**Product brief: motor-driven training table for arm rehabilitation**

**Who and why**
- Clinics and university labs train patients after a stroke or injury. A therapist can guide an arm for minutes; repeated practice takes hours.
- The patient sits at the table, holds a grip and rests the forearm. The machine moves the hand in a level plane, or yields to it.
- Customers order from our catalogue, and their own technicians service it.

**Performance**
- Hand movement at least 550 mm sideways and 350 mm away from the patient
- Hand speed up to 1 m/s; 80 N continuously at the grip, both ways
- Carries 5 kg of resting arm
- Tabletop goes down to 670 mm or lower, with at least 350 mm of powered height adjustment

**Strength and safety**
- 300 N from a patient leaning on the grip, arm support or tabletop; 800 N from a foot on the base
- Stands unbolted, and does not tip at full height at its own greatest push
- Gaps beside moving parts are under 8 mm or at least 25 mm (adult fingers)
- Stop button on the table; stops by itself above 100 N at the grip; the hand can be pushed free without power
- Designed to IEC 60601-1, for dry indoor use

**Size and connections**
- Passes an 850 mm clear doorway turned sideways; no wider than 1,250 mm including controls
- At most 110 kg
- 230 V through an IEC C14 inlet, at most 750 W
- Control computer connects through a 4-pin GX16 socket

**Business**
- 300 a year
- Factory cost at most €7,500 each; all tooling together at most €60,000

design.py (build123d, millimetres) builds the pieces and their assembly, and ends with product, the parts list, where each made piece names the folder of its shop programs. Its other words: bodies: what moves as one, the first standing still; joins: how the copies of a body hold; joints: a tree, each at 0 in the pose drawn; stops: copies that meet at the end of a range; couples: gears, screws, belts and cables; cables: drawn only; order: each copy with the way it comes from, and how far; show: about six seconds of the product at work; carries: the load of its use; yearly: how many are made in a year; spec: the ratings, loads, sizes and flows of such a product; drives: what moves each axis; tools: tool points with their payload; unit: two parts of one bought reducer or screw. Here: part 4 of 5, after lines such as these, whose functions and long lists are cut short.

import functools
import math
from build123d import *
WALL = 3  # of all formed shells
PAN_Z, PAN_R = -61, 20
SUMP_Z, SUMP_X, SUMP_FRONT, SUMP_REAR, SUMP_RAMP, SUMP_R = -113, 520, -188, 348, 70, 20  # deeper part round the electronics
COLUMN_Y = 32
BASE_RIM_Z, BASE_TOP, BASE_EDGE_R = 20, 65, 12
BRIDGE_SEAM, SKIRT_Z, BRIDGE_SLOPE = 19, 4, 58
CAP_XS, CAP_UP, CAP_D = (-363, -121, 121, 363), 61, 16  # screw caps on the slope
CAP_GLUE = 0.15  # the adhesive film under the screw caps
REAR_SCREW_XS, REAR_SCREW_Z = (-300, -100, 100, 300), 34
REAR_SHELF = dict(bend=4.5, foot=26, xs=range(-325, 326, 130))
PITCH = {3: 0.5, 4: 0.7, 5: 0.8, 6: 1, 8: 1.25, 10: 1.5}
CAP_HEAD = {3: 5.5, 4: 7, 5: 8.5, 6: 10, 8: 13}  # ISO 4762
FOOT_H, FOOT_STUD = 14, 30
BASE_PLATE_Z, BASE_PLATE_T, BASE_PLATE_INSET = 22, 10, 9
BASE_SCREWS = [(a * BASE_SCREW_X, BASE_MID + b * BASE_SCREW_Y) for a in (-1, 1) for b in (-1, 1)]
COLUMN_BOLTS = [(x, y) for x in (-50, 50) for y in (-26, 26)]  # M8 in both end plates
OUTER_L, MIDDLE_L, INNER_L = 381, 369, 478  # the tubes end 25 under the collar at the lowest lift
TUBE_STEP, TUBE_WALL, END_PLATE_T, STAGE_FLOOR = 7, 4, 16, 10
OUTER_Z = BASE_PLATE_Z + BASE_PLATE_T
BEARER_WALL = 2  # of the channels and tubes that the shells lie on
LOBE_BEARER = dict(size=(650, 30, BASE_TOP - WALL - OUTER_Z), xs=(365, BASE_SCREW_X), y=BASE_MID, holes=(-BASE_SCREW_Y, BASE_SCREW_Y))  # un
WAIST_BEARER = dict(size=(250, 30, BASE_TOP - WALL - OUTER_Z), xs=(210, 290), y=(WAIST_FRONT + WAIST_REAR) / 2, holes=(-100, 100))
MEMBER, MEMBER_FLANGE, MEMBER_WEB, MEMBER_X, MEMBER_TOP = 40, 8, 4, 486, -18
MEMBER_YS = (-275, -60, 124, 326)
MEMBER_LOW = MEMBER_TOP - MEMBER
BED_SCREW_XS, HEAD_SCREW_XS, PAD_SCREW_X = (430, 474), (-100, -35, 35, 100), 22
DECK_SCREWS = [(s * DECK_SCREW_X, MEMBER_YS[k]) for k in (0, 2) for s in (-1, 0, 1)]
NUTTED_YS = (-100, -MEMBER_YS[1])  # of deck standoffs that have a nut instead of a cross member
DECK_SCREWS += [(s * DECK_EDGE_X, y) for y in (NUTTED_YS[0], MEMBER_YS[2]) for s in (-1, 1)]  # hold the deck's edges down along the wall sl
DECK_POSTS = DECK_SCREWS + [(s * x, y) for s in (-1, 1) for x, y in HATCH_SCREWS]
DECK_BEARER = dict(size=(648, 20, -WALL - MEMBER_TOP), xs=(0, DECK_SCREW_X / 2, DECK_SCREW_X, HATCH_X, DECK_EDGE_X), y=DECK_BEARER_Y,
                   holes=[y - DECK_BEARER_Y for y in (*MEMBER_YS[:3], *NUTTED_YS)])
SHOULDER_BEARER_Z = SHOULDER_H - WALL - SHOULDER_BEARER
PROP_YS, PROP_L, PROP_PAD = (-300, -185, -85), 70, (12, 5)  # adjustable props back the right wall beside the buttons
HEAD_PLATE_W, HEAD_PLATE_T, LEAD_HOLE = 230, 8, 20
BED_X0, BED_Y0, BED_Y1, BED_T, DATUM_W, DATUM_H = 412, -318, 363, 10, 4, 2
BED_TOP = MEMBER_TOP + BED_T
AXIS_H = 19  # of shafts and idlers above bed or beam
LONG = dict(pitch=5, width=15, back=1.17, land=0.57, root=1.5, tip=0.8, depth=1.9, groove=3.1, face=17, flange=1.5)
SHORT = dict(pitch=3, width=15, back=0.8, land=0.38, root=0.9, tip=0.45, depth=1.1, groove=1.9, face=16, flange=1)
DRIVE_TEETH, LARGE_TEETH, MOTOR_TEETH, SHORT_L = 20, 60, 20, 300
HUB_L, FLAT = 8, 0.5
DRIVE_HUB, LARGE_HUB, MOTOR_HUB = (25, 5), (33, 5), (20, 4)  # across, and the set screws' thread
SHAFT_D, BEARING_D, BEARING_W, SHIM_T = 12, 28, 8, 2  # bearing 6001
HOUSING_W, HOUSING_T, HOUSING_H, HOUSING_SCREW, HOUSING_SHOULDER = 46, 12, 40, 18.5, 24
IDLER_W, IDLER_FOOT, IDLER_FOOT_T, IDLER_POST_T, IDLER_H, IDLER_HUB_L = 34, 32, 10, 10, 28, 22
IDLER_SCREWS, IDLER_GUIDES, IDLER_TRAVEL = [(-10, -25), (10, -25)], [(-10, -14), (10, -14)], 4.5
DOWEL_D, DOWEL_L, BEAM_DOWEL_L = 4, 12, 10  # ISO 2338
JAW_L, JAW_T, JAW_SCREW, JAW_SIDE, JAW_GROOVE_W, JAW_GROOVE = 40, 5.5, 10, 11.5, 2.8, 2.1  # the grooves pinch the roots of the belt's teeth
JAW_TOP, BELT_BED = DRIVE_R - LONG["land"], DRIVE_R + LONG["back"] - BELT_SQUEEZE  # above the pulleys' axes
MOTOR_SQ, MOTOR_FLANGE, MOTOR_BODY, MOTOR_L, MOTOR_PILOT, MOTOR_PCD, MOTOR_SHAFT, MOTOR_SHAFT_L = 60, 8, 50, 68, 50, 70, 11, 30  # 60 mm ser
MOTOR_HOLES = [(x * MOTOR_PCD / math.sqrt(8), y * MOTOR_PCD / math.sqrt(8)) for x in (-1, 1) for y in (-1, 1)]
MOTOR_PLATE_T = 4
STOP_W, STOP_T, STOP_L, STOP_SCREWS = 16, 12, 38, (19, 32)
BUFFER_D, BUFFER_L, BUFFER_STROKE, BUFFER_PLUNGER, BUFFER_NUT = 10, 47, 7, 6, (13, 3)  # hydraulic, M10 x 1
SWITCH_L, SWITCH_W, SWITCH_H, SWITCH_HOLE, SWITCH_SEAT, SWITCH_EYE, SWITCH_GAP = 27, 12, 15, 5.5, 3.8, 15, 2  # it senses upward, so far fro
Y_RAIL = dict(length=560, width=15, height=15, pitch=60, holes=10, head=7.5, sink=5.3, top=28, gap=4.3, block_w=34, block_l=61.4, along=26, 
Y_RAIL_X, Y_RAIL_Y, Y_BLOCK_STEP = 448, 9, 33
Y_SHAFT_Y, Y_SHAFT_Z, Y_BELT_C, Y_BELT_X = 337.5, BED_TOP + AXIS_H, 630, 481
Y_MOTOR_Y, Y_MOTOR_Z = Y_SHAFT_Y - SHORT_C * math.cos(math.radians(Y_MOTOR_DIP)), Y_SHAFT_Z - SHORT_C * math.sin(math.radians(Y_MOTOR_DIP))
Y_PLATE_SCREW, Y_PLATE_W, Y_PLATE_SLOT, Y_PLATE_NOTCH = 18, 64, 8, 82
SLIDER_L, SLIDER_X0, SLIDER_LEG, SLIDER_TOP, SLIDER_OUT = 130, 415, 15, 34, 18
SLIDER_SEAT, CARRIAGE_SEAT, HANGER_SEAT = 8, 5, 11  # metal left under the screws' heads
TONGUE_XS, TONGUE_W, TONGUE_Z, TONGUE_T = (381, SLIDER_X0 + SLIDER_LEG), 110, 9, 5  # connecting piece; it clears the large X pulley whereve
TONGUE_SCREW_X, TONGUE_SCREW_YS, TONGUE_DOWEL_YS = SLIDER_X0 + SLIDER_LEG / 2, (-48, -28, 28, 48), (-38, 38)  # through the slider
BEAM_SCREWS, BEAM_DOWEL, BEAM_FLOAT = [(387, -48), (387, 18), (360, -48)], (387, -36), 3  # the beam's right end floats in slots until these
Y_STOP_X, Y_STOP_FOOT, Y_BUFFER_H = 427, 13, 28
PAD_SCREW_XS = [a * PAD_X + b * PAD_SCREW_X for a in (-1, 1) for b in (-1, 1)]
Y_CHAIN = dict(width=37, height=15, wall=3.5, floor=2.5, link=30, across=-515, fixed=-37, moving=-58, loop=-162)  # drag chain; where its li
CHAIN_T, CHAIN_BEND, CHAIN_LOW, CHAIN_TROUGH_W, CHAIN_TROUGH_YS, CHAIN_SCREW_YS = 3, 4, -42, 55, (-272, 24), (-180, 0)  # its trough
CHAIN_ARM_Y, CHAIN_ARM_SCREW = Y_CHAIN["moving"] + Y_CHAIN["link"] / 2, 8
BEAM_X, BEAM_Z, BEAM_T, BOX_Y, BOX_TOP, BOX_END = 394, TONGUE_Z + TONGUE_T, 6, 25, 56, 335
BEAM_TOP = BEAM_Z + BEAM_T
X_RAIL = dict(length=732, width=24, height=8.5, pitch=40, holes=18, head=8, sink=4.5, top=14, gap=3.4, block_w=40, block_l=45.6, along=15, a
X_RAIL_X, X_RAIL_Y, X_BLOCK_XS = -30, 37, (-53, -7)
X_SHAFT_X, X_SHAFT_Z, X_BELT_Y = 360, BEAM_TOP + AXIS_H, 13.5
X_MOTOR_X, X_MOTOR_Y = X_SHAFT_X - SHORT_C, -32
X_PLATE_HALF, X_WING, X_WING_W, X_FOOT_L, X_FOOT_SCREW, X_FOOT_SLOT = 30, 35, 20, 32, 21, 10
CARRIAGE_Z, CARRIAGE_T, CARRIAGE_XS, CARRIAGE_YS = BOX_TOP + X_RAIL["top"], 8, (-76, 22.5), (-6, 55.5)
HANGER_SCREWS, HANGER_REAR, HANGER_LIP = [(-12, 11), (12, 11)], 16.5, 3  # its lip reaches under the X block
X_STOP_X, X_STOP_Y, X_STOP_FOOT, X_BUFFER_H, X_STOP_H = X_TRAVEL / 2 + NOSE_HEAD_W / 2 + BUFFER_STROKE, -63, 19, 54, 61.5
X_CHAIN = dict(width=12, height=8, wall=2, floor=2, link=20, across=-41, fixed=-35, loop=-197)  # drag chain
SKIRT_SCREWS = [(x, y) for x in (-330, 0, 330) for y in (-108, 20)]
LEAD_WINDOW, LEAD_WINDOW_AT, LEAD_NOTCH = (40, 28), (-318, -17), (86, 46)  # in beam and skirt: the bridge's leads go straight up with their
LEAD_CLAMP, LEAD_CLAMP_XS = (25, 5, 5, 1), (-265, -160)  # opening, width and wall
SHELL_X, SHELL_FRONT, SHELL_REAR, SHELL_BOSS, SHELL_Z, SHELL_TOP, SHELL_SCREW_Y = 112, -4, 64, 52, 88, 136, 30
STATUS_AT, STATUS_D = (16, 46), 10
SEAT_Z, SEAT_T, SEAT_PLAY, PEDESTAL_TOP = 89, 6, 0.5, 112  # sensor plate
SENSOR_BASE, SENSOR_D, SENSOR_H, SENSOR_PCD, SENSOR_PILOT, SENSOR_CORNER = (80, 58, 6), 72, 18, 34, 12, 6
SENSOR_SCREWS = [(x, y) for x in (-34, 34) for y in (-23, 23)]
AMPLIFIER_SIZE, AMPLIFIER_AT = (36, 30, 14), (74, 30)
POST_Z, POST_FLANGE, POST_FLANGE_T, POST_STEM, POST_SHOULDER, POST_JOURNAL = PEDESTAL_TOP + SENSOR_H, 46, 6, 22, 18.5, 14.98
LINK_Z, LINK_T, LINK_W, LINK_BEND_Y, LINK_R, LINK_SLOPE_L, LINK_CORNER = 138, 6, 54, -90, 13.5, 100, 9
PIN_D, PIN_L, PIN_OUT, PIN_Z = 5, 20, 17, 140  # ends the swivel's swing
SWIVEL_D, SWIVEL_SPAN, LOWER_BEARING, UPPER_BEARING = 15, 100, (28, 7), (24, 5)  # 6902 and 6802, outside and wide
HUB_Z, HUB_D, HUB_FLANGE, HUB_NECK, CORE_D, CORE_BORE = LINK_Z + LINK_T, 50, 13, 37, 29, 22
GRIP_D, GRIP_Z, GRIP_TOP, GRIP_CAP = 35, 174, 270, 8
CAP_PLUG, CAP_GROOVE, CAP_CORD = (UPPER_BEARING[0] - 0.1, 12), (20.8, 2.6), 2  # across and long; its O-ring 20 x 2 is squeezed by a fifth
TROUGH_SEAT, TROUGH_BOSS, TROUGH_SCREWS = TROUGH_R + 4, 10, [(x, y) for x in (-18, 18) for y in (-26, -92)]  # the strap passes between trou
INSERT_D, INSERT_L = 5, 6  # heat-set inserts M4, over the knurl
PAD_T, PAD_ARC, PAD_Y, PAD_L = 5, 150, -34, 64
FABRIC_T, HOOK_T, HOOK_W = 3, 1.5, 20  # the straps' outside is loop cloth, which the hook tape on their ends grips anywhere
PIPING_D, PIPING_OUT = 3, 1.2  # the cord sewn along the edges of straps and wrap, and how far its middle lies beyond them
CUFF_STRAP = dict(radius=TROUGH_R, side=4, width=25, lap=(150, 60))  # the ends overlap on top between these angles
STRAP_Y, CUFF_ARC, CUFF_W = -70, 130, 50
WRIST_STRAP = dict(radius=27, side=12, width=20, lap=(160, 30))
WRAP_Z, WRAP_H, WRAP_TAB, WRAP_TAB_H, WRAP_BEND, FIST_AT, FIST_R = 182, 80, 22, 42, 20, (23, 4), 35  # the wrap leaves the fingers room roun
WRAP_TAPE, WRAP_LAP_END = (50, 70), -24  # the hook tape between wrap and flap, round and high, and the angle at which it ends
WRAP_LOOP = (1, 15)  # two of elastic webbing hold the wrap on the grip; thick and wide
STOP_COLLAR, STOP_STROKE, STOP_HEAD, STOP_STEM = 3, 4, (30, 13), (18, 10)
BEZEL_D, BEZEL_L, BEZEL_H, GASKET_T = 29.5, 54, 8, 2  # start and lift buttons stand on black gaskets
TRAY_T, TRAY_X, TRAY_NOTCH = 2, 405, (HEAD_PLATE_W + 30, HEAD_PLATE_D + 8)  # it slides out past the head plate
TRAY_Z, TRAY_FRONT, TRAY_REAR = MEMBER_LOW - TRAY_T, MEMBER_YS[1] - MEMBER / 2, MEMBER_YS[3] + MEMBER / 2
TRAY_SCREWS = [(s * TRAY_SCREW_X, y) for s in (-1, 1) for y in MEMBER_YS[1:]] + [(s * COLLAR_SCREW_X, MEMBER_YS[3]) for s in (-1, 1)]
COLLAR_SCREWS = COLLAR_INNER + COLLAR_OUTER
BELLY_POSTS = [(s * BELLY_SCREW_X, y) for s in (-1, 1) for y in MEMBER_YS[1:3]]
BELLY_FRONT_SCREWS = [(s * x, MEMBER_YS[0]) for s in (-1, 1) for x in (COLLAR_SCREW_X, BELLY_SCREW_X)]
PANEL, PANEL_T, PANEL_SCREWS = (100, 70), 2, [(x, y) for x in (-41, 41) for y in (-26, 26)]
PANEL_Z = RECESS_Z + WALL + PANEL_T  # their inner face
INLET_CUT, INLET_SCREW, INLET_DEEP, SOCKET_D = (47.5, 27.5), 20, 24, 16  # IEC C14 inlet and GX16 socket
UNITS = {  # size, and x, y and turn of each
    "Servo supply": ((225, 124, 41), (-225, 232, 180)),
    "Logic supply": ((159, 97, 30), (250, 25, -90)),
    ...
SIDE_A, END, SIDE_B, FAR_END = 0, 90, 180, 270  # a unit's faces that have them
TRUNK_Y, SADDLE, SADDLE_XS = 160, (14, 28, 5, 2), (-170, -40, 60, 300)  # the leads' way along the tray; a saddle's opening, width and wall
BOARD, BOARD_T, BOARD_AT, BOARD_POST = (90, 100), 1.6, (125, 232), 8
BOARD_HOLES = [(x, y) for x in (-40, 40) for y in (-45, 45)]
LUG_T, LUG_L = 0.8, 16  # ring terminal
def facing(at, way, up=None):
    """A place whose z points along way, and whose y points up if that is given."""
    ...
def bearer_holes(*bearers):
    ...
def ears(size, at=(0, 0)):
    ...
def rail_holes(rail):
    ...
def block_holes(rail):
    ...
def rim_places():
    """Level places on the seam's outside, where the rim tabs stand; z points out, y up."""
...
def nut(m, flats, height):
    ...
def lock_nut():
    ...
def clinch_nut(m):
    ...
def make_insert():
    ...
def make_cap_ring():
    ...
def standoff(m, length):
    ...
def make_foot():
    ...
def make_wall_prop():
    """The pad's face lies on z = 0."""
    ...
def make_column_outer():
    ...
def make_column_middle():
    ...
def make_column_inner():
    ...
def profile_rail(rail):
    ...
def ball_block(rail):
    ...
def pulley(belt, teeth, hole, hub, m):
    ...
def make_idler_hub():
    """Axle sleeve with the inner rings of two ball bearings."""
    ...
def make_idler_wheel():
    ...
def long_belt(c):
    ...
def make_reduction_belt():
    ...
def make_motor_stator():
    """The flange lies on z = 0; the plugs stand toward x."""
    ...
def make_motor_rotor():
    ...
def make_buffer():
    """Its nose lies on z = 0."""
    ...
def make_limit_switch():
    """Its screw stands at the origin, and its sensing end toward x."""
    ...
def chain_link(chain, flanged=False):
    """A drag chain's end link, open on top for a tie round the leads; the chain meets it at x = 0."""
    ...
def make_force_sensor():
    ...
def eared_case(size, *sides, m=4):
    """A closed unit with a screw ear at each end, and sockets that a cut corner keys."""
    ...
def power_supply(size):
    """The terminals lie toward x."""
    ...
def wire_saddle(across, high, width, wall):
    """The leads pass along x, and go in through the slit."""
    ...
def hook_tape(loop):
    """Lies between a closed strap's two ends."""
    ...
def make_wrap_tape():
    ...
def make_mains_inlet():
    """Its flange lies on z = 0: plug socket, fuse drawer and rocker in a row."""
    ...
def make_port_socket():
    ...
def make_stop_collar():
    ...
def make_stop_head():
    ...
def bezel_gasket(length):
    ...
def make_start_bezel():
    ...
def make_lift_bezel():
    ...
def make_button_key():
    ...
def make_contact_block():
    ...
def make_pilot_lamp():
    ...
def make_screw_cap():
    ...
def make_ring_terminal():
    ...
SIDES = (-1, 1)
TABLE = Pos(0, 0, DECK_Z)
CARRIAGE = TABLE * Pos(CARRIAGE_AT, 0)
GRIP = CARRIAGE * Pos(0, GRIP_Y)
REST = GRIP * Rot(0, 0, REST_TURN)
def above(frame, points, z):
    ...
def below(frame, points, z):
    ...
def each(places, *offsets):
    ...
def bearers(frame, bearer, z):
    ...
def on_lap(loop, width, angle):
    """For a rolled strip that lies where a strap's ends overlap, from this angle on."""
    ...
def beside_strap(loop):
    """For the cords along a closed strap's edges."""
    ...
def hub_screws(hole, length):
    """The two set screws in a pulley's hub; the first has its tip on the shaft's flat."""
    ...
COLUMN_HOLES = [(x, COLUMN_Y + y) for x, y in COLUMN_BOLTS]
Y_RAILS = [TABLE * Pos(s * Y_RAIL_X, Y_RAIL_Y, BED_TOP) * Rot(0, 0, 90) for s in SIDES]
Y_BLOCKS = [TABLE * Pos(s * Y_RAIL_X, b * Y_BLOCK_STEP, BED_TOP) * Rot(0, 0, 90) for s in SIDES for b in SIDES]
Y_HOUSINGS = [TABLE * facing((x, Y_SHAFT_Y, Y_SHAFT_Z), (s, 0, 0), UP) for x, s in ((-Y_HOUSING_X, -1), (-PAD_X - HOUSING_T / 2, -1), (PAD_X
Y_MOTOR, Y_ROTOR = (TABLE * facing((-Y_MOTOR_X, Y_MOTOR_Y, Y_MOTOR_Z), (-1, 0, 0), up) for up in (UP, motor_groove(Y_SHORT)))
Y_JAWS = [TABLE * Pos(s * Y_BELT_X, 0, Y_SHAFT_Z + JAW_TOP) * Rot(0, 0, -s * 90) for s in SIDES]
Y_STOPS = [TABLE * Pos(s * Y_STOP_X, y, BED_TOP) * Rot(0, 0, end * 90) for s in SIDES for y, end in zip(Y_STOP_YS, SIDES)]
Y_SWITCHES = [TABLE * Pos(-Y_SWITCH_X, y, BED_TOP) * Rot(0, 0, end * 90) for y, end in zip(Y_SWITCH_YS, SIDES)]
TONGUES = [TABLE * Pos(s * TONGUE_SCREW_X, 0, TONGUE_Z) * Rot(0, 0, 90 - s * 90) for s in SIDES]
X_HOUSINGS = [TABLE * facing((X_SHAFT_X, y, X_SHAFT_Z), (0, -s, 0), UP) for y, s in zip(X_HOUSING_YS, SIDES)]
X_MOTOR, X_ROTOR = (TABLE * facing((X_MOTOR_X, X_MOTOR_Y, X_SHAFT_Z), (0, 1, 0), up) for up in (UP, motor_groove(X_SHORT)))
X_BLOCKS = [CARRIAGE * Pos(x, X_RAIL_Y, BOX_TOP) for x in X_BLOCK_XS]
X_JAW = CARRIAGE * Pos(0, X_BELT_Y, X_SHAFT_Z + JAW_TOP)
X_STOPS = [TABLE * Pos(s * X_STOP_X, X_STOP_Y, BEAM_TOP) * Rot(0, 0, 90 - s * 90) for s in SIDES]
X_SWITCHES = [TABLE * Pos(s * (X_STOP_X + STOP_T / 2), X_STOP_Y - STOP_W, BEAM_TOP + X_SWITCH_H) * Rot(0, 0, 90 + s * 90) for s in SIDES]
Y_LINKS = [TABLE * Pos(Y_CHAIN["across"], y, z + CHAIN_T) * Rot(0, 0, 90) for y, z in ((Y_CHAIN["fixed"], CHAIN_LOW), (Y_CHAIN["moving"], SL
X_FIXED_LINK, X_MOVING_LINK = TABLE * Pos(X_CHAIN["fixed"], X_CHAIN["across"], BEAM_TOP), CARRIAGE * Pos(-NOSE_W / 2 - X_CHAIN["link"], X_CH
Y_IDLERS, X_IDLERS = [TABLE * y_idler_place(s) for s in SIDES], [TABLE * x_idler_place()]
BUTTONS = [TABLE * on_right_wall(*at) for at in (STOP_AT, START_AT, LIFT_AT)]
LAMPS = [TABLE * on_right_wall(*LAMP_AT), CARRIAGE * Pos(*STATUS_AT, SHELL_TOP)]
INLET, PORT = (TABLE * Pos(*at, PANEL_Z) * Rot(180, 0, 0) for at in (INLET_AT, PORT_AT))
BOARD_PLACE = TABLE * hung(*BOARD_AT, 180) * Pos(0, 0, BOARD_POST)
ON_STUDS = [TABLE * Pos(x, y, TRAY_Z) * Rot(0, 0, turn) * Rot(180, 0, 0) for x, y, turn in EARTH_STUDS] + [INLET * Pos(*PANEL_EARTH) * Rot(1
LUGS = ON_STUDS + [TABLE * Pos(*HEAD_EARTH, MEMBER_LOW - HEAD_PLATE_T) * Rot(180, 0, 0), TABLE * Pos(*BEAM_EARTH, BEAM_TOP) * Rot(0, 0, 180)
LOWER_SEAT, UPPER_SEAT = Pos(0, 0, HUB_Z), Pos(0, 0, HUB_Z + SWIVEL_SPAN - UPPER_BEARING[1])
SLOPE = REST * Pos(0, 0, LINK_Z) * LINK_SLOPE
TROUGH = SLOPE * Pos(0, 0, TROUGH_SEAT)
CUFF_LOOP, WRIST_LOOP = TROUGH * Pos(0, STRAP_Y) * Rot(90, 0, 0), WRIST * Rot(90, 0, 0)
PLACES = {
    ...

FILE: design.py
    "Earth stud": each(ON_STUDS, Pos(0, 0, -TRAY_T)),
    "Earth terminal": LUGS,
    "Earth nut": each(ON_STUDS, Pos(0, 0, LUG_T)),
    "Board standoff": below(TABLE, BOARD_SCREWS, TRAY_Z),
    "Control board": [BOARD_PLACE],
    "Panel standoff": below(TABLE, RECESS_SCREWS, TRAY_Z),
    "Collar standoff": below(TABLE, COLLAR_SCREWS, TRAY_Z),
    "Belly standoff": below(TABLE, BELLY_POSTS, MEMBER_LOW),
    "Belly": [TABLE],
    "Collar": [TABLE * Pos(0, COLUMN_Y, SUMP_Z) * Rot(0, 0, turn) for turn in (0, 180)],
    "Inlet panel": [INLET],
    "Inlet nut": below(INLET, [(0, s * INLET_SCREW) for s in SIDES], 0),
    "Port panel": [PORT],
    "Mains inlet": [INLET * Pos(0, 0, PANEL_T)],
    "Port socket": [PORT * Pos(0, 0, PANEL_T)],
    "Port nut": [PORT * Pos(0, 0, -3)],
    "Deck bearer": bearers(TABLE, DECK_BEARER, MEMBER_TOP),
    "Deck standoff": above(TABLE, DECK_POSTS, MEMBER_TOP + BEARER_WALL),
    "Deck nut": below(TABLE, [at for at in DECK_POSTS if at[1] in NUTTED_YS], MEMBER_TOP),
    "Top shell": [TABLE],
    "Deck hatch": [TABLE * Rot(0, 0, 90 - s * 90) for s in SIDES],
    "Rim tab": [TABLE * place * RIM_TAB_SEAT for place in rim_places()],
    "Stop collar": BUTTONS[:1],
    "Stop head": each(BUTTONS[:1], Pos(0, 0, STOP_COLLAR)),
    "Start gasket": BUTTONS[1:2],
    "Start bezel": each(BUTTONS[1:2], Pos(0, 0, GASKET_T)),
    "Start key": each(BUTTONS[1:2], Pos(0, 0, GASKET_T + BEZEL_H)),
    "Lift gasket": BUTTONS[2:],
    "Lift bezel": each(BUTTONS[2:], Pos(0, 0, GASKET_T)),
    "Lift key": each(BUTTONS[2:], *[Pos(s * (BEZEL_L - BEZEL_D) / 2, 0, GASKET_T + BEZEL_H) for s in SIDES]),
    "Button nut": each(BUTTONS, Pos(0, 0, -WALL - 5)),
    "Stop contacts": each(BUTTONS[:1], Pos(0, 0, -14)),
    "Start contacts": each(BUTTONS[1:2], Pos(0, 0, -14)),
    "Lift contacts": each(BUTTONS[2:], Pos(0, 0, -14)),
    "Power lamp": LAMPS[:1],
    "Status lamp": LAMPS[1:],
    "Lamp nut": each(LAMPS, Pos(0, 0, -WALL - 3)),
    "Bridge beam": [TABLE],
    "Beam dowel": above(TABLE, [(s * BEAM_DOWEL[0], BEAM_DOWEL[1]) for s in SIDES], TONGUE_Z),
    "Skirt spacer": above(TABLE, SKIRT_SCREWS, SKIRT_Z + WALL),
    "Bridge skirt": [TABLE],
    "X rail": [TABLE * Pos(X_RAIL_X, X_RAIL_Y, BOX_TOP)],
    "X block": X_BLOCKS,
    "Lead clamp": above(TABLE, [(x, LEAD_WINDOW_AT[1]) for x in LEAD_CLAMP_XS], BEAM_TOP),
    "Front cover bearer": [TABLE],
    "Rear cover bearer": [TABLE],
    "Bridge cover": [TABLE],
    "Screw cap": [TABLE * on_slope(x, -CAP_GLUE) for x in CAP_XS],
    "Belt hanger": [CARRIAGE * Pos(0, 0, CARRIAGE_Z)],
    "Carriage": [CARRIAGE * Pos(0, 0, CARRIAGE_Z)],
    "Sensor plate": [CARRIAGE * Pos(0, 0, SEAT_Z)],
    "Force sensor": [GRIP * Pos(0, 0, PEDESTAL_TOP)],
    "Gauge amplifier": above(CARRIAGE, [AMPLIFIER_AT], SEAT_Z + SEAT_T),
    "Carriage housing": [CARRIAGE * Pos(0, 0, SHELL_Z)],
    "Swivel post": [GRIP * Pos(0, 0, POST_Z)],
    "Stop pin": [GRIP * facing((0, PIN_OUT - PIN_L, PIN_Z), (0, 1, 0))],
    "Swivel bearing inner": [GRIP * LOWER_SEAT],
    "Swivel bearing outer": [REST * LOWER_SEAT],
    "Top bearing inner": [GRIP * UPPER_SEAT],
    "Top bearing outer": [REST * UPPER_SEAT],
    "Inner spacer": [GRIP * Pos(0, 0, HUB_Z + LOWER_BEARING[1])],
    "Swivel washer": [GRIP * Pos(0, 0, HUB_Z + SWIVEL_SPAN)],
    "Grip core": [REST * Pos(0, 0, HUB_Z)],
    "Grip sleeve": [REST * Pos(0, 0, GRIP_Z)],
    "Grip cap": [REST * Pos(0, 0, GRIP_TOP)],
    "Cap ring": [REST * Pos(0, 0, GRIP_TOP - CAP_PLUG[1] / 2)],
    "Rest link": [REST * Pos(0, 0, LINK_Z)],
    "Forearm trough": [TROUGH],
    "Trough insert": below(TROUGH, TROUGH_SCREWS, -TROUGH_SEAT),
    "Trough pad": [TROUGH * Pos(0, PAD_Y) * Rot(90, 0, -90 - PAD_ARC / 2)],
    "Cuff pad": [CUFF_LOOP * on_lap(CUFF_STRAP, CUFF_W, 90 - CUFF_ARC / 2)],
    "Cuff strap": [CUFF_LOOP * Pos(0, 0, -CUFF_STRAP["width"] / 2)],
    "Cuff tape": [CUFF_LOOP * on_lap(CUFF_STRAP, HOOK_W, CUFF_STRAP["lap"][1])],
    "Wrist strap": [WRIST_LOOP * Pos(0, 0, -WRIST_STRAP["width"] / 2)],
    "Wrist tape": [WRIST_LOOP * on_lap(WRIST_STRAP, HOOK_W, WRIST_STRAP["lap"][1])],
    "Hand wrap": [REST * Pos(0, 0, WRAP_Z)],
    "Wrap loop": [REST * Pos(0, 0, z) for z in (WRAP_Z, WRAP_Z + WRAP_H - WRAP_LOOP[1])],
    "Wrap flap": [REST * Pos(0, 0, WRAP_Z)],
    "Wrap tape": [REST * Pos(*FIST_AT, WRAP_Z + (WRAP_H - WRAP_TAPE[1]) / 2) * Rot(0, 0, WRAP_LAP_END)],
    "Cuff piping": each([CUFF_LOOP], *beside_strap(CUFF_STRAP)),
    "Wrist piping": each([WRIST_LOOP], *beside_strap(WRIST_STRAP)),
    "Wrap piping": [REST * Pos(0, 0, WRAP_Z + PIPING_OUT)],
    "Flap piping": [REST * Pos(0, 0, WRAP_Z + PIPING_OUT)],
}

# Screws: head, thread, length and places. On drives, rails and handle, those that clamp metal to metal go in with threadlocker; none that touches ABS does.
CAP, BUTTON, SUNK, GRUB = "ISO4762", "ISO7380", "ISO10642", "ISO4026"
SCREWS = {
    "Column foot screw": (CAP, 8, 20, below(Pos(), COLUMN_HOLES, BASE_PLATE_Z)),
    "Column head screw": (CAP, 8, 20, above(TABLE, COLUMN_HOLES, MEMBER_LOW)),
    "Base bearer screw": (BUTTON, 4, 10, above(Pos(), [at for at in bearer_holes(LOBE_BEARER, WAIST_BEARER) if at not in BASE_SCREWS], OUTER_Z + BEARER_WALL)),
    "Base cover screw": (BUTTON, 4, 10, above(Pos(), BASE_SCREWS, BASE_TOP)),
    "Head plate screw": (CAP, 5, 16, below(TABLE, [(x, y) for x in HEAD_SCREW_XS for y in MEMBER_YS[1:3]], MEMBER_LOW - HEAD_PLATE_T)),
    "Bed screw": (SUNK, 5, 20, above(TABLE, [(s * x, y) for s in SIDES for x in BED_SCREW_XS for y in MEMBER_YS], BED_TOP)),
    "Pad screw": (CAP, 4, 16, above(TABLE, [(x, MEMBER_YS[3]) for x in PAD_SCREW_XS], BED_TOP)),
    "Y rail screw": (CAP, 4, 16, each(Y_RAILS, *[Pos(x, 0, Y_RAIL["height"] - Y_RAIL["sink"]) for x in rail_holes(Y_RAIL)])),
    "Slider screw": (CAP, 4, 12, each(Y_BLOCKS, *above(Pos(), block_holes(Y_RAIL), Y_RAIL["top"] + SLIDER_SEAT))),
    "Connecting screw": (CAP, 5, 25, each(TONGUES, *[Pos(0, y, SLIDER_TOP - TONGUE_Z) for y in TONGUE_SCREW_YS])),
    "Housing screw": (CAP, 4, 45, each(Y_HOUSINGS + X_HOUSINGS, *[facing((s * HOUSING_SCREW, HOUSING_H - AXIS_H, -HOUSING_T / 2), (0, 1, 0)) for s in SIDES])),
    "Drive set screw": (GRUB, DRIVE_HUB[1], 6, each(PLACES["Drive pulley"], *hub_screws(SHAFT_D, 6))),
    "Large set screw": (GRUB, LARGE_HUB[1], 10, each(PLACES["Large pulley"], *hub_screws(SHAFT_D, 10))),
    "Motor set screw": (GRUB, MOTOR_HUB[1], 5, each(PLACES["Motor pulley"], *hub_screws(MOTOR_SHAFT, 5))),
    "Idler screw": (CAP, 6, 25, each(Y_IDLERS + X_IDLERS, facing((0, -IDLER_POST_T, AXIS_H), (0, -1, 0)))),
    "Tensioning screw": (CAP, 5, 25, each(Y_IDLERS, *below(Pos(), IDLER_SCREWS, -BED_T))),
    "X tensioning screw": (CAP, 5, 16, each(X_IDLERS, *above(Pos(), IDLER_SCREWS, IDLER_FOOT_T))),
    "Y jaw screw": (CAP, 3, 12, each(Y_JAWS, *[Pos(s * JAW_SCREW, -JAW_SIDE, SLIDER_TOP - Y_SHAFT_Z - JAW_TOP) for s in SIDES])),
    "X jaw screw": (CAP, 3, 16, each([X_JAW], *[Pos(s * JAW_SCREW, -JAW_SIDE, HANGER_SEAT) for s in SIDES])),
    "Motor screw": (CAP, 4, 12, each([Y_MOTOR, X_MOTOR], *below(Pos(), MOTOR_HOLES, -MOTOR_FLANGE))),
    "Motor plate screw": (CAP, 4, 12, each([Y_MOTOR], *[Pos(s * Y_PLATE_SCREW, BED_TOP - BED_T / 2 - Y_MOTOR_Z, MOTOR_PLATE_T) for s in SIDES])),
    "Motor bracket screw": (CAP, 5, 10, above(TABLE, [(X_MOTOR_X + s * (X_WING + X_WING_W / 2), X_MOTOR_Y - X_FOOT_SCREW) for s in SIDES], BEAM_TOP + MOTOR_PLATE_T)),
    "Y stop screw": (CAP, 5, 20, each(Y_STOPS, *[Pos(x, 0, Y_STOP_FOOT) for x in STOP_SCREWS])),
    "X stop screw": (CAP, 5, 25, each(X_STOPS, *[Pos(x, 0, X_STOP_FOOT) for x in STOP_SCREWS])),
    "Shoulder bearer screw": (BUTTON, 4, 10, each(Y_STOPS, Pos(STOP_T / 2, 0, SHOULDER_BEARER_Z - BED_TOP + BEARER_WALL))),
    "Deck bearer screw": (BUTTON, 4, 10, above(TABLE, [at for at in bearer_holes(DECK_BEARER) if at[1] in MEMBER_YS and at not in DECK_POSTS], MEMBER_TOP + BEARER_WALL)),
    "Switch screw": (CAP, 3, 10, each(Y_SWITCHES + X_SWITCHES, Pos(0, 0, SWITCH_SEAT))),
    "Chain trough screw": (BUTTON, 4, 10, each([TABLE * Pos(-Y_RAIL_X - CHAIN_T, 0, BED_TOP)], *bed_edge_holes()[:2])),
    "Chain arm screw": (BUTTON, 4, 10, each(PLACES["Chain arm"], *[Pos(0, s * CHAIN_ARM_SCREW, CHAIN_T) for s in SIDES])),
    "Y link screw": (SUNK, 3, 6, each(Y_LINKS, *[Pos(x, 0, Y_CHAIN["floor"]) for x in link_holes(Y_CHAIN)])),
    "Fixed link screw": (SUNK, 3, 8, each([X_FIXED_LINK], *[Pos(x, 0, X_CHAIN["floor"]) for x in link_holes(X_CHAIN)])),
    "Moving link screw": (BUTTON, 3, 8, each([CARRIAGE * Pos(-X_CHAIN["wall"], 0, CARRIAGE_Z)], *nose_holes())),
    "Tray screw": (BUTTON, 4, 10, below(TABLE, TRAY_SCREWS, TRAY_Z)),
    "Unit screw": (BUTTON, 4, 8, below(TABLE, UNIT_SCREWS, TRAY_Z - 2)),
    "Earth screw": (BUTTON, 4, 6, each(LUGS[len(ON_STUDS):], Pos(0, 0, LUG_T))),
    "Board screw": (BUTTON, 3, 6, above(BOARD_PLACE, BOARD_HOLES, BOARD_T)),
    "Belly screw": (BUTTON, 4, 10, below(TABLE, BELLY_POSTS, SUMP_Z) + below(TABLE, BELLY_FRONT_SCREWS, PAN_Z)),
    "Rim screw": (BUTTON, 4, 8, [TABLE * place * down_the_belly() for place in rim_places()]),
    "Collar screw": (BUTTON, 4, 12, below(TABLE, COLLAR_SCREWS, SUMP_Z - WALL)),
    "Panel screw": (BUTTON, 4, 8, below(TABLE, RECESS_SCREWS, PANEL_Z - PANEL_T)),
    "Inlet screw": (SUNK, 3, 8, each([INLET], *[Pos(0, s * INLET_SCREW, PANEL_T + 3) for s in SIDES])),
    "Deck screw": (BUTTON, 4, 10, above(TABLE, DECK_SCREWS, 0)),
    "Hatch screw": (BUTTON, 4, 10, above(TABLE, DECK_POSTS[len(DECK_SCREWS):], 0)),
    "Beam screw": (SUNK, 5, 10, above(TABLE, [(-x, y) for x, y in BEAM_SCREWS], BEAM_TOP)),
    "Floating beam screw": (CAP, 5, 10, above(TABLE, BEAM_SCREWS, BEAM_TOP)),
    "Skirt screw": (SUNK, 3, 16, below(TABLE, SKIRT_SCREWS, SKIRT_Z)),
    "X rail screw": (CAP, 4, 10, each(PLACES["X rail"], *[Pos(x, 0, X_RAIL["height"] - X_RAIL["sink"]) for x in rail_holes(X_RAIL)])),
    "X drive screw": (BUTTON, 4, 8, above(TABLE, x_drive_ears(), BEAM_TOP + 2)),

    "Cover bearer screw": (SUNK, 3, 8, each([TABLE], *front_shelf_screws(WALL), *[on_bridge_rear(x, WALL) for x in REAR_SHELF["xs"]])),
    "Cover front screw": (SUNK, 3, 6, [TABLE * on_slope(x) for x in CAP_XS]),
    "Cover rear screw": (BUTTON, 3, 12, [TABLE * on_bridge_rear(x) for x in REAR_SCREW_XS]),
    "Carriage screw": (CAP, 3, 8, each(X_BLOCKS, *above(Pos(), block_holes(X_RAIL), X_RAIL["top"] + CARRIAGE_SEAT))),
    "Hanger screw": (CAP, 3, 12, above(CARRIAGE, HANGER_SCREWS, CARRIAGE_Z + CARRIAGE_SEAT)),
    "Blade screw": (CAP, 5, 16, each([CARRIAGE], *blade_holes())),
    "Sensor screw": (CAP, 5, 16, above(GRIP, SENSOR_SCREWS, PEDESTAL_TOP + SENSOR_BASE[2])),
    "Amplifier screw": (BUTTON, 3, 8, above(CARRIAGE, ears(AMPLIFIER_SIZE, AMPLIFIER_AT), SEAT_Z + SEAT_T + 2)),
    "Post screw": (SUNK, 4, 12, each([GRIP * Pos(0, 0, POST_Z + POST_FLANGE_T)], *PolarLocations(SENSOR_PCD / 2, 4, 45))),
    "Housing end screw": (BUTTON, 3, 8, each(PLACES["Carriage housing"], *housing_ends())),
    "Swivel screw": (CAP, 6, 12, [GRIP * Pos(0, 0, HUB_Z + SWIVEL_SPAN + 1.6)]),
    "Link screw": (SUNK, 4, 12, below(REST, link_screws(), LINK_Z)),
    "Trough screw": (BUTTON, 4, 12, below(SLOPE, TROUGH_SCREWS, -LINK_T)),
}
PLACES |= {name: screw[3] for name, screw in SCREWS.items()}
STANDOFFS = {  # M4, by their length
    "Base standoff": LOBE_BEARER["size"][2] - BEARER_WALL,
    "Deck standoff": DECK_BEARER["size"][2] - BEARER_WALL,
    "Panel standoff": TRAY_Z - PANEL_Z,
    "Collar standoff": TRAY_Z - SUMP_Z - WALL,
    "Belly standoff": MEMBER_LOW - SUMP_Z - WALL,
}


def placed(name, piece):
    return [place * piece for place in PLACES[name]]


def screws(name):
    head, m, length, _ = SCREWS[name]
    return placed(name, {CAP: cap_screw, BUTTON: button_screw, SUNK: sunk_screw, GRUB: set_screw}[head](m, length))


if __name__ == "__main__":
    assembly = Compound(children=[
        *placed("Base plate", make_base_plate()),  # Base plate
        *placed("Foot", make_foot()),  # Foot
        *placed("Foot nut", nut(10, 16, 5)),  # Foot nut
        *placed("Column outer", make_column_outer()),  # Column outer
        *placed("Column middle", make_column_middle()),  # Column middle
        *placed("Column inner", make_column_inner()),  # Column inner
        *placed("Lobe bearer", make_lobe_bearer()),  # Lobe bearer
        *placed("Waist bearer", make_waist_bearer()),  # Waist bearer
        *placed("Base standoff", standoff(4, STANDOFFS["Base standoff"])),  # Base standoff
        *placed("Base cover", make_base_cover()),  # Base cover
        *placed("Head plate", make_head_plate()),  # Head plate
        *placed("Cross member", make_cross_member()),  # Cross member
        *placed("Left rail bed", make_left_rail_bed()),  # Left rail bed
        *placed("Right rail bed", make_right_rail_bed()),  # Right rail bed
        *placed("Bearing pad", make_bearing_pad()),  # Bearing pad
        *placed("Y rail", profile_rail(Y_RAIL)),  # Y rail
        *placed("Y block", ball_block(Y_RAIL)),  # Y block
        *placed("Y slider", make_y_slider()),  # Y slider
        *placed("Connecting piece", make_connecting_piece()),  # Connecting piece
        *placed("Slider dowel", dowel(DOWEL_D, DOWEL_L)),  # Slider dowel
        *placed("Bearing housing", make_bearing_housing()),  # Bearing housing
        *placed("Shaft bearing outer", ring(17.5, BEARING_D, BEARING_W)),  # Shaft bearing outer
        *placed("Shaft bearing inner", ring(SHAFT_D, 17.1, BEARING_W)),  # Shaft bearing inner
        *placed("Cross shaft", make_cross_shaft()),  # Cross shaft
        *placed("X shaft", make_x_shaft()),  # X shaft
        *placed("Shim", ring(SHAFT_D + 0.1, 16, SHIM_T)),  # Shim
        *placed("Drive pulley", pulley(LONG, DRIVE_TEETH, SHAFT_D, *DRIVE_HUB)),  # Drive pulley
        *placed("Large pulley", pulley(SHORT, LARGE_TEETH, SHAFT_D, *LARGE_HUB)),  # Large pulley
        *placed("Motor pulley", pulley(SHORT, MOTOR_TEETH, MOTOR_SHAFT, *MOTOR_HUB)),  # Motor pulley
        *placed("Reduction belt", make_reduction_belt()),  # Reduction belt
        *placed("Y belt", long_belt(Y_BELT_C)),  # Y belt
        *placed("X belt", long_belt(2 * X_SHAFT_X)),  # X belt
        *placed("Idler bracket", make_idler_bracket()),  # Idler bracket
        *placed("Guide dowel", dowel(DOWEL_D, DOWEL_L)),  # Guide dowel
        *placed("Nut bar", make_nut_bar()),  # Nut bar
        *placed("Idler hub", make_idler_hub()),  # Idler hub
        *placed("Idler wheel", make_idler_wheel()),  # Idler wheel
        *placed("Belt jaw", make_belt_jaw()),  # Belt jaw
        *placed("Y motor plate", make_y_motor_plate()),  # Y motor plate
        *placed("X motor bracket", make_x_motor_bracket()),  # X motor bracket
        *placed("Motor stator", make_motor_stator()),  # Motor stator
        *placed("Motor rotor", make_motor_rotor()),  # Motor rotor
        *placed("Y stop", make_y_stop()),  # Y stop
        *placed("Left X stop", make_left_x_stop()),  # Left X stop
        *placed("Right X stop", make_right_x_stop()),  # Right X stop
        *placed("Buffer", make_buffer()),  # Buffer
        *placed("Buffer nut", nut(BUFFER_D, *BUFFER_NUT)),  # Buffer nut
        *placed("Shoulder bearer", make_shoulder_bearer()),  # Shoulder bearer
        *placed("Wall prop", make_wall_prop()),  # Wall prop
        *placed("Prop nut", nut(5, 8, 2.5)),  # Prop nut
        *placed("Limit switch", make_limit_switch()),  # Limit switch
        *placed("Chain trough", make_chain_trough()),  # Chain trough
        *placed("Chain arm", make_chain_arm()),  # Chain arm
        *placed("Y chain link", chain_link(Y_CHAIN)),  # Y chain link
        *placed("X chain fixed link", chain_link(X_CHAIN)),  # X chain fixed link
        *placed("X chain moving link", chain_link(X_CHAIN, flanged=True)),  # X chain moving link
        *placed("Tray", make_tray()),  # Tray
        *placed("Servo supply", power_supply(UNITS["Servo supply"][0])),  # Servo supply
        *placed("Logic supply", power_supply(UNITS["Logic supply"][0])),  # Logic supply
        *placed("Servo drive", eared_case(UNITS["Servo drive"][0], SIDE_A, END, FAR_END)),  # Servo drive
        *placed("Lift controller", eared_case(UNITS["Lift controller"][0], END)),  # Lift controller
        *placed("Safety relay", eared_case(UNITS["Safety relay"][0], END, SIDE_B)),  # Safety relay
        *placed("Mains filter", eared_case(UNITS["Mains filter"][0], SIDE_A, END, SIDE_B)),  # Mains filter
        *placed("Resistor fuse", eared_case(UNITS["Resistor fuse"][0], FAR_END)),  # Resistor fuse
        *placed("Braking resistor", eared_case(UNITS["Braking resistor"][0], FAR_END)),  # Braking resistor
        *placed("Tray nut", clinch_nut(4)),  # Tray nut
        *placed("Board nut", clinch_nut(3)),  # Board nut
        *placed("Wire saddle", wire_saddle(*SADDLE)),  # Wire saddle
        *placed("Earth stud", ring(0, 4, 10)),  # Earth stud
        *placed("Earth terminal", make_ring_terminal()),  # Earth terminal
        *placed("Earth nut", lock_nut()),  # Earth nut
        *placed("Board standoff", standoff(3, BOARD_POST)),  # Board standoff
        *placed("Control board", make_control_board()),  # Control board
        *placed("Panel standoff", standoff(4, STANDOFFS["Panel standoff"])),  # Panel standoff
        *placed("Collar standoff", standoff(4, STANDOFFS["Collar standoff"])),  # Collar standoff
        *placed("Belly standoff", standoff(4, STANDOFFS["Belly standoff"])),  # Belly standoff
        *placed("Belly", make_belly()),  # Belly
        *placed("Collar", make_collar()),  # Collar
        *placed("Inlet panel", make_inlet_panel()),  # Inlet panel
        *placed("Inlet nut", clinch_nut(3)),  # Inlet nut
        *placed("Port panel", make_port_panel()),  # Port panel
        *placed("Mains inlet", make_mains_inlet()),  # Mains inlet
        *placed("Port socket", make_port_socket()),  # Port socket
        *placed("Port nut", nut(SOCKET_D, 19, 3)),  # Port nut
        *placed("Deck bearer", make_deck_bearer()),  # Deck bearer
        *placed("Deck standoff", standoff(4, STANDOFFS["Deck standoff"])),  # Deck standoff
        *placed("Deck nut", lock_nut()),  # Deck nut
        *placed("Top shell", make_top_shell()),  # Top shell
        *placed("Deck hatch", make_deck_hatch()),  # Deck hatch
        *placed("Rim tab", make_rim_tab()),  # Rim tab
        *placed("Stop collar", make_stop_collar()),  # Stop collar
        *placed("Stop head", make_stop_head()),  # Stop head
        *placed("Start gasket", bezel_gasket(BEZEL_D)),  # Start gasket
        *placed("Start bezel", make_start_bezel()),  # Start bezel
        *placed("Start key", make_button_key()),  # Start key
        *placed("Lift gasket", bezel_gasket(BEZEL_L)),  # Lift gasket
        *placed("Lift bezel", make_lift_bezel()),  # Lift bezel
        *placed("Lift key", make_button_key()),  # Lift key
        *placed("Button nut", ring(22, 28, 5)),  # Button nut
        *placed("Stop contacts", make_contact_block()),  # Stop contacts
        *placed("Start contacts", make_contact_block()),  # Start contacts
        *placed("Lift contacts", make_contact_block()),  # Lift contacts
        *placed("Power lamp", make_pilot_lamp()),  # Power lamp
        *placed("Status lamp", make_pilot_lamp()),  # Status lamp
        *placed("Lamp nut", nut(STATUS_D, 13, 3)),  # Lamp nut
        *placed("Bridge beam", make_bridge_beam()),  # Bridge beam
        *placed("Beam dowel", dowel(DOWEL_D, BEAM_DOWEL_L)),  # Beam dowel
        *placed("Skirt spacer", ring(3.2, 6, BEAM_Z - SKIRT_Z - WALL)),  # Skirt spacer
        *placed("Bridge skirt", make_bridge_skirt()),  # Bridge skirt
        *placed("X rail", profile_rail(X_RAIL)),  # X rail
        *placed("X block", ball_block(X_RAIL)),  # X block
        *placed("Lead clamp", wire_saddle(*LEAD_CLAMP)),  # Lead clamp
        *placed("Front cover bearer", make_front_cover_bearer()),  # Front cover bearer
        *placed("Rear cover bearer", make_rear_cover_bearer()),  # Rear cover bearer
        *placed("Bridge cover", make_bridge_cover()),  # Bridge cover
        *placed("Screw cap", make_screw_cap()),  # Screw cap
        *placed("Belt hanger", make_belt_hanger()),  # Belt hanger
        *placed("Carriage", make_carriage()),  # Carriage
        *placed("Sensor plate", make_sensor_plate()),  # Sensor plate
        *placed("Force sensor", make_force_sensor()),  # Force sensor
        *placed("Gauge amplifier", eared_case(AMPLIFIER_SIZE, SIDE_B, m=3)),  # Gauge amplifier
        *placed("Carriage housing", make_carriage_housing()),  # Carriage housing
        *placed("Swivel post", make_swivel_post()),  # Swivel post
        *placed("Stop pin", dowel(PIN_D, PIN_L)),  # Stop pin
        *placed("Swivel bearing inner", ring(SWIVEL_D, 19.2, LOWER_BEARING[1])),  # Swivel bearing inner
        *placed("Swivel bearing outer", ring(19.6, *LOWER_BEARING)),  # Swivel bearing outer
        *placed("Top bearing inner", ring(SWIVEL_D, 17.9, UPPER_BEARING[1])),  # Top bearing inner
        *placed("Top bearing outer", ring(18.3, *UPPER_BEARING)),  # Top bearing outer
        *placed("Inner spacer", make_inner_spacer()),  # Inner spacer
        *placed("Swivel washer", ring(6.4, 18, 1.6)),  # Swivel washer
        *placed("Grip core", make_grip_core()),  # Grip core
        *placed("Grip sleeve", make_grip_sleeve()),  # Grip sleeve
        *placed("Grip cap", make_grip_cap()),  # Grip cap
        *placed("Cap ring", make_cap_ring()),  # Cap ring
        *placed("Rest link", make_rest_link()),  # Rest link
        *placed("Forearm trough", make_forearm_trough()),  # Forearm trough
        *placed("Trough insert", make_insert()),  # Trough insert
        *placed("Trough pad", make_trough_pad()),  # Trough pad
        *placed("Cuff pad", make_cuff_pad()),  # Cuff pad
        *placed("Cuff strap", make_cuff_strap()),  # Cuff strap
        *placed("Cuff tape", hook_tape(CUFF_STRAP)),  # Cuff tape
        *placed("Wrist strap", make_wrist_strap()),  # Wrist strap
        *placed("Wrist tape", hook_tape(WRIST_STRAP)),  # Wrist tape
        *placed("Hand wrap", make_hand_wrap()),  # Hand wrap
        *placed("Wrap loop", ring(GRIP_D, GRIP_D + 2 * WRAP_LOOP[0], WRAP_LOOP[1])),  # Wrap loop
        *placed("Wrap flap", make_wrap_flap()),  # Wrap flap
        *placed("Wrap tape", make_wrap_tape()),  # Wrap tape
        *placed("Cuff piping", piping(loop_line(CUFF_STRAP))),  # Cuff piping
        *placed("Wrist piping", piping(loop_line(WRIST_STRAP))),  # Wrist piping
        *placed("Wrap piping", piping(wrap_line(), wrap_heights())),  # Wrap piping
        *placed("Flap piping", piping(flap_line(), flap_heights())),  # Flap piping
        *screws("Column foot screw"),  # Column foot screw
        *screws("Column head screw"),  # Column head screw
        *screws("Base bearer screw"),  # Base bearer screw
        *screws("Base cover screw"),  # Base cover screw
        *screws("Head plate screw"),  # Head plate screw
        *screws("Bed screw"),  # Bed screw
        *screws("Pad screw"),  # Pad screw
        *screws("Y rail screw"),  # Y rail screw
        *screws("Slider screw"),  # Slider screw
        *screws("Connecting screw"),  # Connecting screw
        *screws("Housing screw"),  # Housing screw
        *screws("Drive set screw"),  # Drive set screw
        *screws("Large set screw"),  # Large set screw
        *screws("Motor set screw"),  # Motor set screw
        *screws("Idler screw"),  # Idler screw
        *screws("Tensioning screw"),  # Tensioning screw
        *screws("X tensioning screw"),  # X tensioning screw
        *screws("Y jaw screw"),  # Y jaw screw
        *screws("X jaw screw"),  # X jaw screw
        *screws("Motor screw"),  # Motor screw
        *screws("Motor plate screw"),  # Motor plate screw
        *screws("Motor bracket screw"),  # Motor bracket screw
        *screws("Y stop screw"),  # Y stop screw
        *screws("X stop screw"),  # X stop screw
        *screws("Shoulder bearer screw"),  # Shoulder bearer screw
        *screws("Deck bearer screw"),  # Deck bearer screw
        *screws("Switch screw"),  # Switch screw
        *screws("Chain trough screw"),  # Chain trough screw
        *screws("Chain arm screw"),  # Chain arm screw
        *screws("Y link screw"),  # Y link screw
        *screws("Fixed link screw"),  # Fixed link screw
        *screws("Moving link screw"),  # Moving link screw
        *screws("Tray screw"),  # Tray screw
        *screws("Unit screw"),  # Unit screw
        *screws("Earth screw"),  # Earth screw
        *screws("Board screw"),  # Board screw
        *screws("Belly screw"),  # Belly screw
        *screws("Rim screw"),  # Rim screw
        *screws("Collar screw"),  # Collar screw
        *screws("Panel screw"),  # Panel screw
        *screws("Inlet screw"),  # Inlet screw
        *screws("Deck screw"),  # Deck screw
        *screws("Hatch screw"),  # Hatch screw
        *screws("Beam screw"),  # Beam screw
        *screws("Floating beam screw"),  # Floating beam screw
        *screws("Skirt screw"),  # Skirt screw
        *screws("X rail screw"),  # X rail screw
        *screws("X drive screw"),  # X drive screw
        *screws("Cover bearer screw"),  # Cover bearer screw
        *screws("Cover front screw"),  # Cover front screw
        *screws("Cover rear screw"),  # Cover rear screw
        *screws("Carriage screw"),  # Carriage screw
        *screws("Hanger screw"),  # Hanger screw
        *screws("Blade screw"),  # Blade screw
        *screws("Sensor screw"),  # Sensor screw
        *screws("Amplifier screw"),  # Amplifier screw
        *screws("Post screw"),  # Post screw
        *screws("Housing end screw"),  # Housing end screw
        *screws("Swivel screw"),  # Swivel screw
        *screws("Link screw"),  # Link screw
        *screws("Trough screw"),  # Trough screw
    ])


def every(*names):
    """All copies of these pieces; a name with numbers, ("Shim", 1, 2), gives only those."""
    picks = [(name, *range(1, len(PLACES[name]) + 1)) if isinstance(name, str) else name for name in names]
    return [f"{name}-{k}" for name, *numbers in picks for k in numbers]


def some(name, first, last):
    return (name, *range(first, last + 1))


def made(name, material, finish, **more):
    return {name: {"folder": name.lower().replace(" ", "_"), "material": material, "finish": finish, **more}}


def unit(text, material, finish, grams, *threads, **more):
    return {"bought": text, "material": material, "finish": finish, "grams": grams, **({"threads": list(threads)} if threads else {}), **more}


def thread(d, start, end, male=False, pitch=None):
    return {"male": male, "d": d, "pitch": pitch or PITCH[d], "from": list(start), "to": list(end)}


def tapped(d, points, top, deep):
    return [thread(d, (x, y, top), (x, y, top - deep)) for x, y in points]


def hexagon_standoff(m, length):
    text = f"male-female hexagon standoff M{m} x {length} + {2 * m}, {CAP_HEAD[m]} across flats, brass"
    return unit(text, "brass", "brass", round(0.022 * m * m * length, 1), thread(m, (0, 0, -1.5 * PITCH[m]), (0, 0, -2 * m), True), *tapped(m, [(0, 0)], length, 2 * m))


def timing_pulley(belt, teeth, hole, hub, grams):
    text = f"timing pulley HTD {belt['pitch']}M, {teeth} teeth, {belt['width']} mm belt, bore {hole}"
    return unit(text, "aluminium", "aluminium", grams, *[thread(hub[1], (x * hub[0] / 2, y * hub[0] / 2, HUB_L / 2), (x * hole / 2, y * hole / 2, HUB_L / 2)) for x, y in ((0, 1), (1, 0))])


def closed_belt(belt, length, grams):
    return unit(f"timing belt HTD {belt['pitch']}M, {belt['width']} wide, {length} long", "rubber", "black rubber", grams, flexible=True)


ALUMINIUM, SHEET_ALUMINIUM, STEEL, SHEET_STEEL = "aluminium 6061-T6", "aluminium 5052-H32", "mild steel S235", "galvanised steel DX51D"
WHITE, ORANGE, BLACK = "#f4f4f2 plastic", "#f08a12 plastic", "black plastic"
COLUMN = "three-stage lifting column actuator, motor 24 V 5 A, 2000 N, bears 300 N m of tilt while moving, stroke 400, telescopic lead screw, brake, Hall feedback, end switches, collision sensor, earth lead between its end plates"
Y_GUIDE = f"profile rail 15 x {Y_RAIL['length']} with two ball blocks, lubricated for life"
X_GUIDE = f"wide miniature profile rail 12 x {X_RAIL['length']} with two ball blocks, lubricated for life, which together bear 105 N m of roll"
MOTOR = "brushless servo motor 48 V 200 W, 0.64 Nm, 3000 rpm, 60 mm flange, encoder 10000 counts"
IDLER = "toothed idler HTD 5M, 20 teeth, 15 mm belt, on two ball bearings"
STOP = "emergency stop button 22 mm, 30 mm flat head, twist release, 2 NC"
START = "industrial push button 22 mm, momentary, 1 NO, lit 24 V"
LIFT = "double push button 22 mm, momentary, 2 NO, 24 V"
BARREL, LONG_BARREL = (thread(22, (0, 0, -1), (0, 0, -14 - gasket), True, 1.5) for gasket in (0, GASKET_T))
LAMP_BARREL = thread(STATUS_D, (0, 0, -1), (0, 0, -12), True, 0.75)
PIPING = {"Cuff": 445, "Wrist": 270, "Wrap": 225, "Flap": 140}  # cut lengths

PIECES = {
    **made("Top shell", "ABS V0", WHITE),
    **made("Belly", "ABS V0", ORANGE),
    **made("Collar", "ABS V0", WHITE),
    **made("Base cover", "ABS", WHITE),
    **made("Bridge cover", "ABS V0", WHITE),
    **made("Bridge skirt", "ABS V0", ORANGE),
    **made("Deck hatch", "ABS V0", WHITE),
    **made("Base plate", STEEL, "dark grey paint"),
    **made("Lobe bearer", "aluminium 6063-T6", "aluminium"),
    **made("Waist bearer", "aluminium 6063-T6", "aluminium"),
    **made("Deck bearer", "aluminium 6063-T6", "aluminium"),
    **made("Shoulder bearer", "aluminium 6063-T6", "aluminium"),
    **made("Rim tab", SHEET_STEEL, "zinc steel"),
    **made("Head plate", STEEL, "zinc steel"),
    **made("Cross member", "aluminium 6063-T6", "aluminium"),
    **made("Left rail bed", ALUMINIUM, "aluminium"),
    **made("Right rail bed", ALUMINIUM, "aluminium"),
    **made("Bearing pad", ALUMINIUM, "aluminium"),
    **made("Bearing housing", ALUMINIUM, "aluminium"),
    **made("Cross shaft", "hardened shaft steel", "steel"),
    **made("X shaft", "hardened shaft steel", "steel"),
    **made("Idler bracket", ALUMINIUM, "aluminium"),
    **made("Nut bar", STEEL, "zinc steel"),
    **made("Belt jaw", ALUMINIUM, "aluminium"),
    **made("Belt hanger", ALUMINIUM, "aluminium"),
    **made("Y slider", ALUMINIUM, "aluminium"),
    **made("Connecting piece", "structural steel S355", "zinc steel"),
    **made("Y stop", ALUMINIUM, "aluminium"),
    **made("Left X stop", ALUMINIUM, "aluminium"),
    **made("Right X stop", ALUMINIUM, "aluminium"),
    **made("Chain trough", SHEET_ALUMINIUM, "aluminium"),
    **made("Chain arm", SHEET_ALUMINIUM, "aluminium"),
    **made("Y motor plate", STEEL, "zinc steel"),
    **made("X motor bracket", STEEL, "zinc steel"),
    **made("Bridge beam", "aluminium 6063-T6", "aluminium"),
    **made("Front cover bearer", SHEET_ALUMINIUM, "black anodised"),
    **made("Rear cover bearer", SHEET_ALUMINIUM, "black anodised"),
    **made("Carriage", "alloy steel 42CrMo4", "zinc steel"),
    **made("Sensor plate", ALUMINIUM, "black anodised"),
    **made("Carriage housing", "ABS", BLACK),
    **made("Swivel post", "stainless steel 420", "stainless steel"),
    **made("Inner spacer", ALUMINIUM, "aluminium"),
    **made("Grip core", ALUMINIUM, "black anodised"),
    **made("Grip sleeve", "rubber EPDM", "black rubber"),
    **made("Grip cap", "acetal (POM)", BLACK),
    **made("Rest link", "structural steel S355", "black paint"),
    **made("Forearm trough", "ABS", BLACK),
    **made("Trough pad", "foam", "black foam"),
    **made("Cuff pad", "foam", "black foam"),
    **made("Cuff strap", "fabric", "black fabric"),
    **made("Wrist strap", "fabric", "black fabric"),
    **made("Hand wrap", "fabric", "black fabric"),
    **made("Wrap flap", "fabric", "black fabric"),
    **made("Tray", SHEET_STEEL, "zinc steel"),
    **made("Inlet panel", SHEET_STEEL, "zinc steel"),
    **made("Port panel", SHEET_STEEL, "zinc steel"),
    **made("Control board", "FR4", "green"),
    "Foot": unit("levelling foot M10 x 30, 40 across, rubber pad", "steel", BLACK, 45, thread(10, (0, 0, FOOT_H), (0, 0, FOOT_H + FOOT_STUD), True)),
    "Foot nut": {"bought": "ISO4035 M10"},
    "Wall prop": unit("adjusting screw M5 x 60 with hexagon and rubber pad 12", "steel", "zinc steel", 11, thread(5, (0, 0, -2 * PROP_PAD[1]), (0, 0, -PROP_L), True)),
    "Prop nut": {"bought": "ISO4035 M5"},
    "Column outer": unit(COLUMN, "aluminium", "aluminium", 4300, *tapped(8, COLUMN_BOLTS, 0, -END_PLATE_T)),
    "Column middle": unit(COLUMN, "aluminium", "aluminium", 3400),
    "Column inner": unit(COLUMN, "aluminium", "aluminium", 5300, *tapped(8, COLUMN_BOLTS, INNER_L, END_PLATE_T)),
    **{name: hexagon_standoff(4, length) for name, length in STANDOFFS.items()},
    "Board standoff": hexagon_standoff(3, BOARD_POST),
    "Skirt spacer": unit("spacer sleeve 3.2 x 6 x 7, aluminium", "aluminium", "aluminium", 0.4),
    "Y rail": unit(Y_GUIDE, "hardened steel", "steel", 812),
    "Y block": unit(Y_GUIDE, "hardened steel", "steel", 180, *tapped(4, block_holes(Y_RAIL), Y_RAIL["top"], Y_RAIL["deep"])),
    "X rail": unit(X_GUIDE, "hardened steel", "steel", 1090),
    "X block": unit(X_GUIDE, "hardened steel", "steel", 71, *tapped(3, block_holes(X_RAIL), X_RAIL["top"], X_RAIL["deep"])),
    "Shaft bearing outer": {"bought": "BEARING 6001"},
    "Shaft bearing inner": {"bought": "BEARING 6001"},
    "Swivel bearing outer": {"bought": "BEARING 6902"},
    "Swivel bearing inner": {"bought": "BEARING 6902"},
    "Top bearing outer": {"bought": "BEARING 6802"},
    "Top bearing inner": {"bought": "BEARING 6802"},
    "Shim": unit("support ring 12 x 16 x 2, steel", "steel", "steel", 1.4),
    "Swivel washer": unit("large washer ISO7093 M6, 18 x 1.6, zinc steel", "steel", "zinc steel", 2.8),
    "Beam dowel": {"bought": f"ISO2338 {DOWEL_D}x{BEAM_DOWEL_L}"},
    "Guide dowel": {"bought": f"ISO2338 {DOWEL_D}x{DOWEL_L}"},
    "Slider dowel": {"bought": f"ISO2338 {DOWEL_D}x{DOWEL_L}"},
    "Stop pin": unit(f"hardened dowel pin {PIN_D} m6 x {PIN_L}, steel, ISO 8734", "hardened steel, 60 HRC", "ground steel", 3.1),
    "Cap ring": {"bought": "ORING 20x2"},
    "Trough insert": {"bought": f"INSERT M4x{INSERT_L}"},
    "Cuff tape": unit("sew-on hook tape 20 x 90", "fabric", "black fabric", 0.6),
    "Wrist tape": unit("sew-on hook tape 20 x 65", "fabric", "black fabric", 0.4),
    "Wrap tape": unit(f"sew-on hook tape {WRAP_TAPE[0]} x {WRAP_TAPE[1]}", "fabric", "black fabric", 1.2),
    **{f"{name} piping": unit(f"sew-on piping cord {PIPING_D} across, {length} long", "fabric", "#f08a12 fabric", length / 200) for name, length in PIPING.items()},
    "Wrap loop": unit("elastic webbing band 15 x 115", "fabric", "black fabric", 0.8),
    "Tray nut": {"bought": "CLINCH M4"},
    "Board nut": {"bought": "CLINCH M3"},
    "Inlet nut": {"bought": "CLINCH M3"},
    "Earth stud": {"bought": "STUD M4x10"},
    "Earth nut": {"bought": "ISO10511 M4"},
    "Deck nut": {"bought": "ISO10511 M4"},
    "Y chain link": unit("end link of a drag chain 15 x 37, with strain relief", "PA6", BLACK, 4),
    "X chain fixed link": unit("end link of a drag chain 8 x 12, with strain relief", "PA6", BLACK, 1),
    "X chain moving link": unit("flanged end link of a drag chain 8 x 12, with strain relief", "PA6", BLACK, 1.2),
    "Drive pulley": timing_pulley(LONG, DRIVE_TEETH, SHAFT_D, DRIVE_HUB, 41),
    "Large pulley": timing_pulley(SHORT, LARGE_TEETH, SHAFT_D, LARGE_HUB, 125),
    "Motor pulley": timing_pulley(SHORT, MOTOR_TEETH, MOTOR_SHAFT, MOTOR_HUB, 14),
    "Reduction belt": closed_belt(SHORT, SHORT_L, 10),
    "Y belt": closed_belt(LONG, 2 * Y_BELT_C + DRIVE_TEETH * LONG["pitch"], 69),
    "X belt": closed_belt(LONG, 4 * X_SHAFT_X + DRIVE_TEETH * LONG["pitch"], 79),
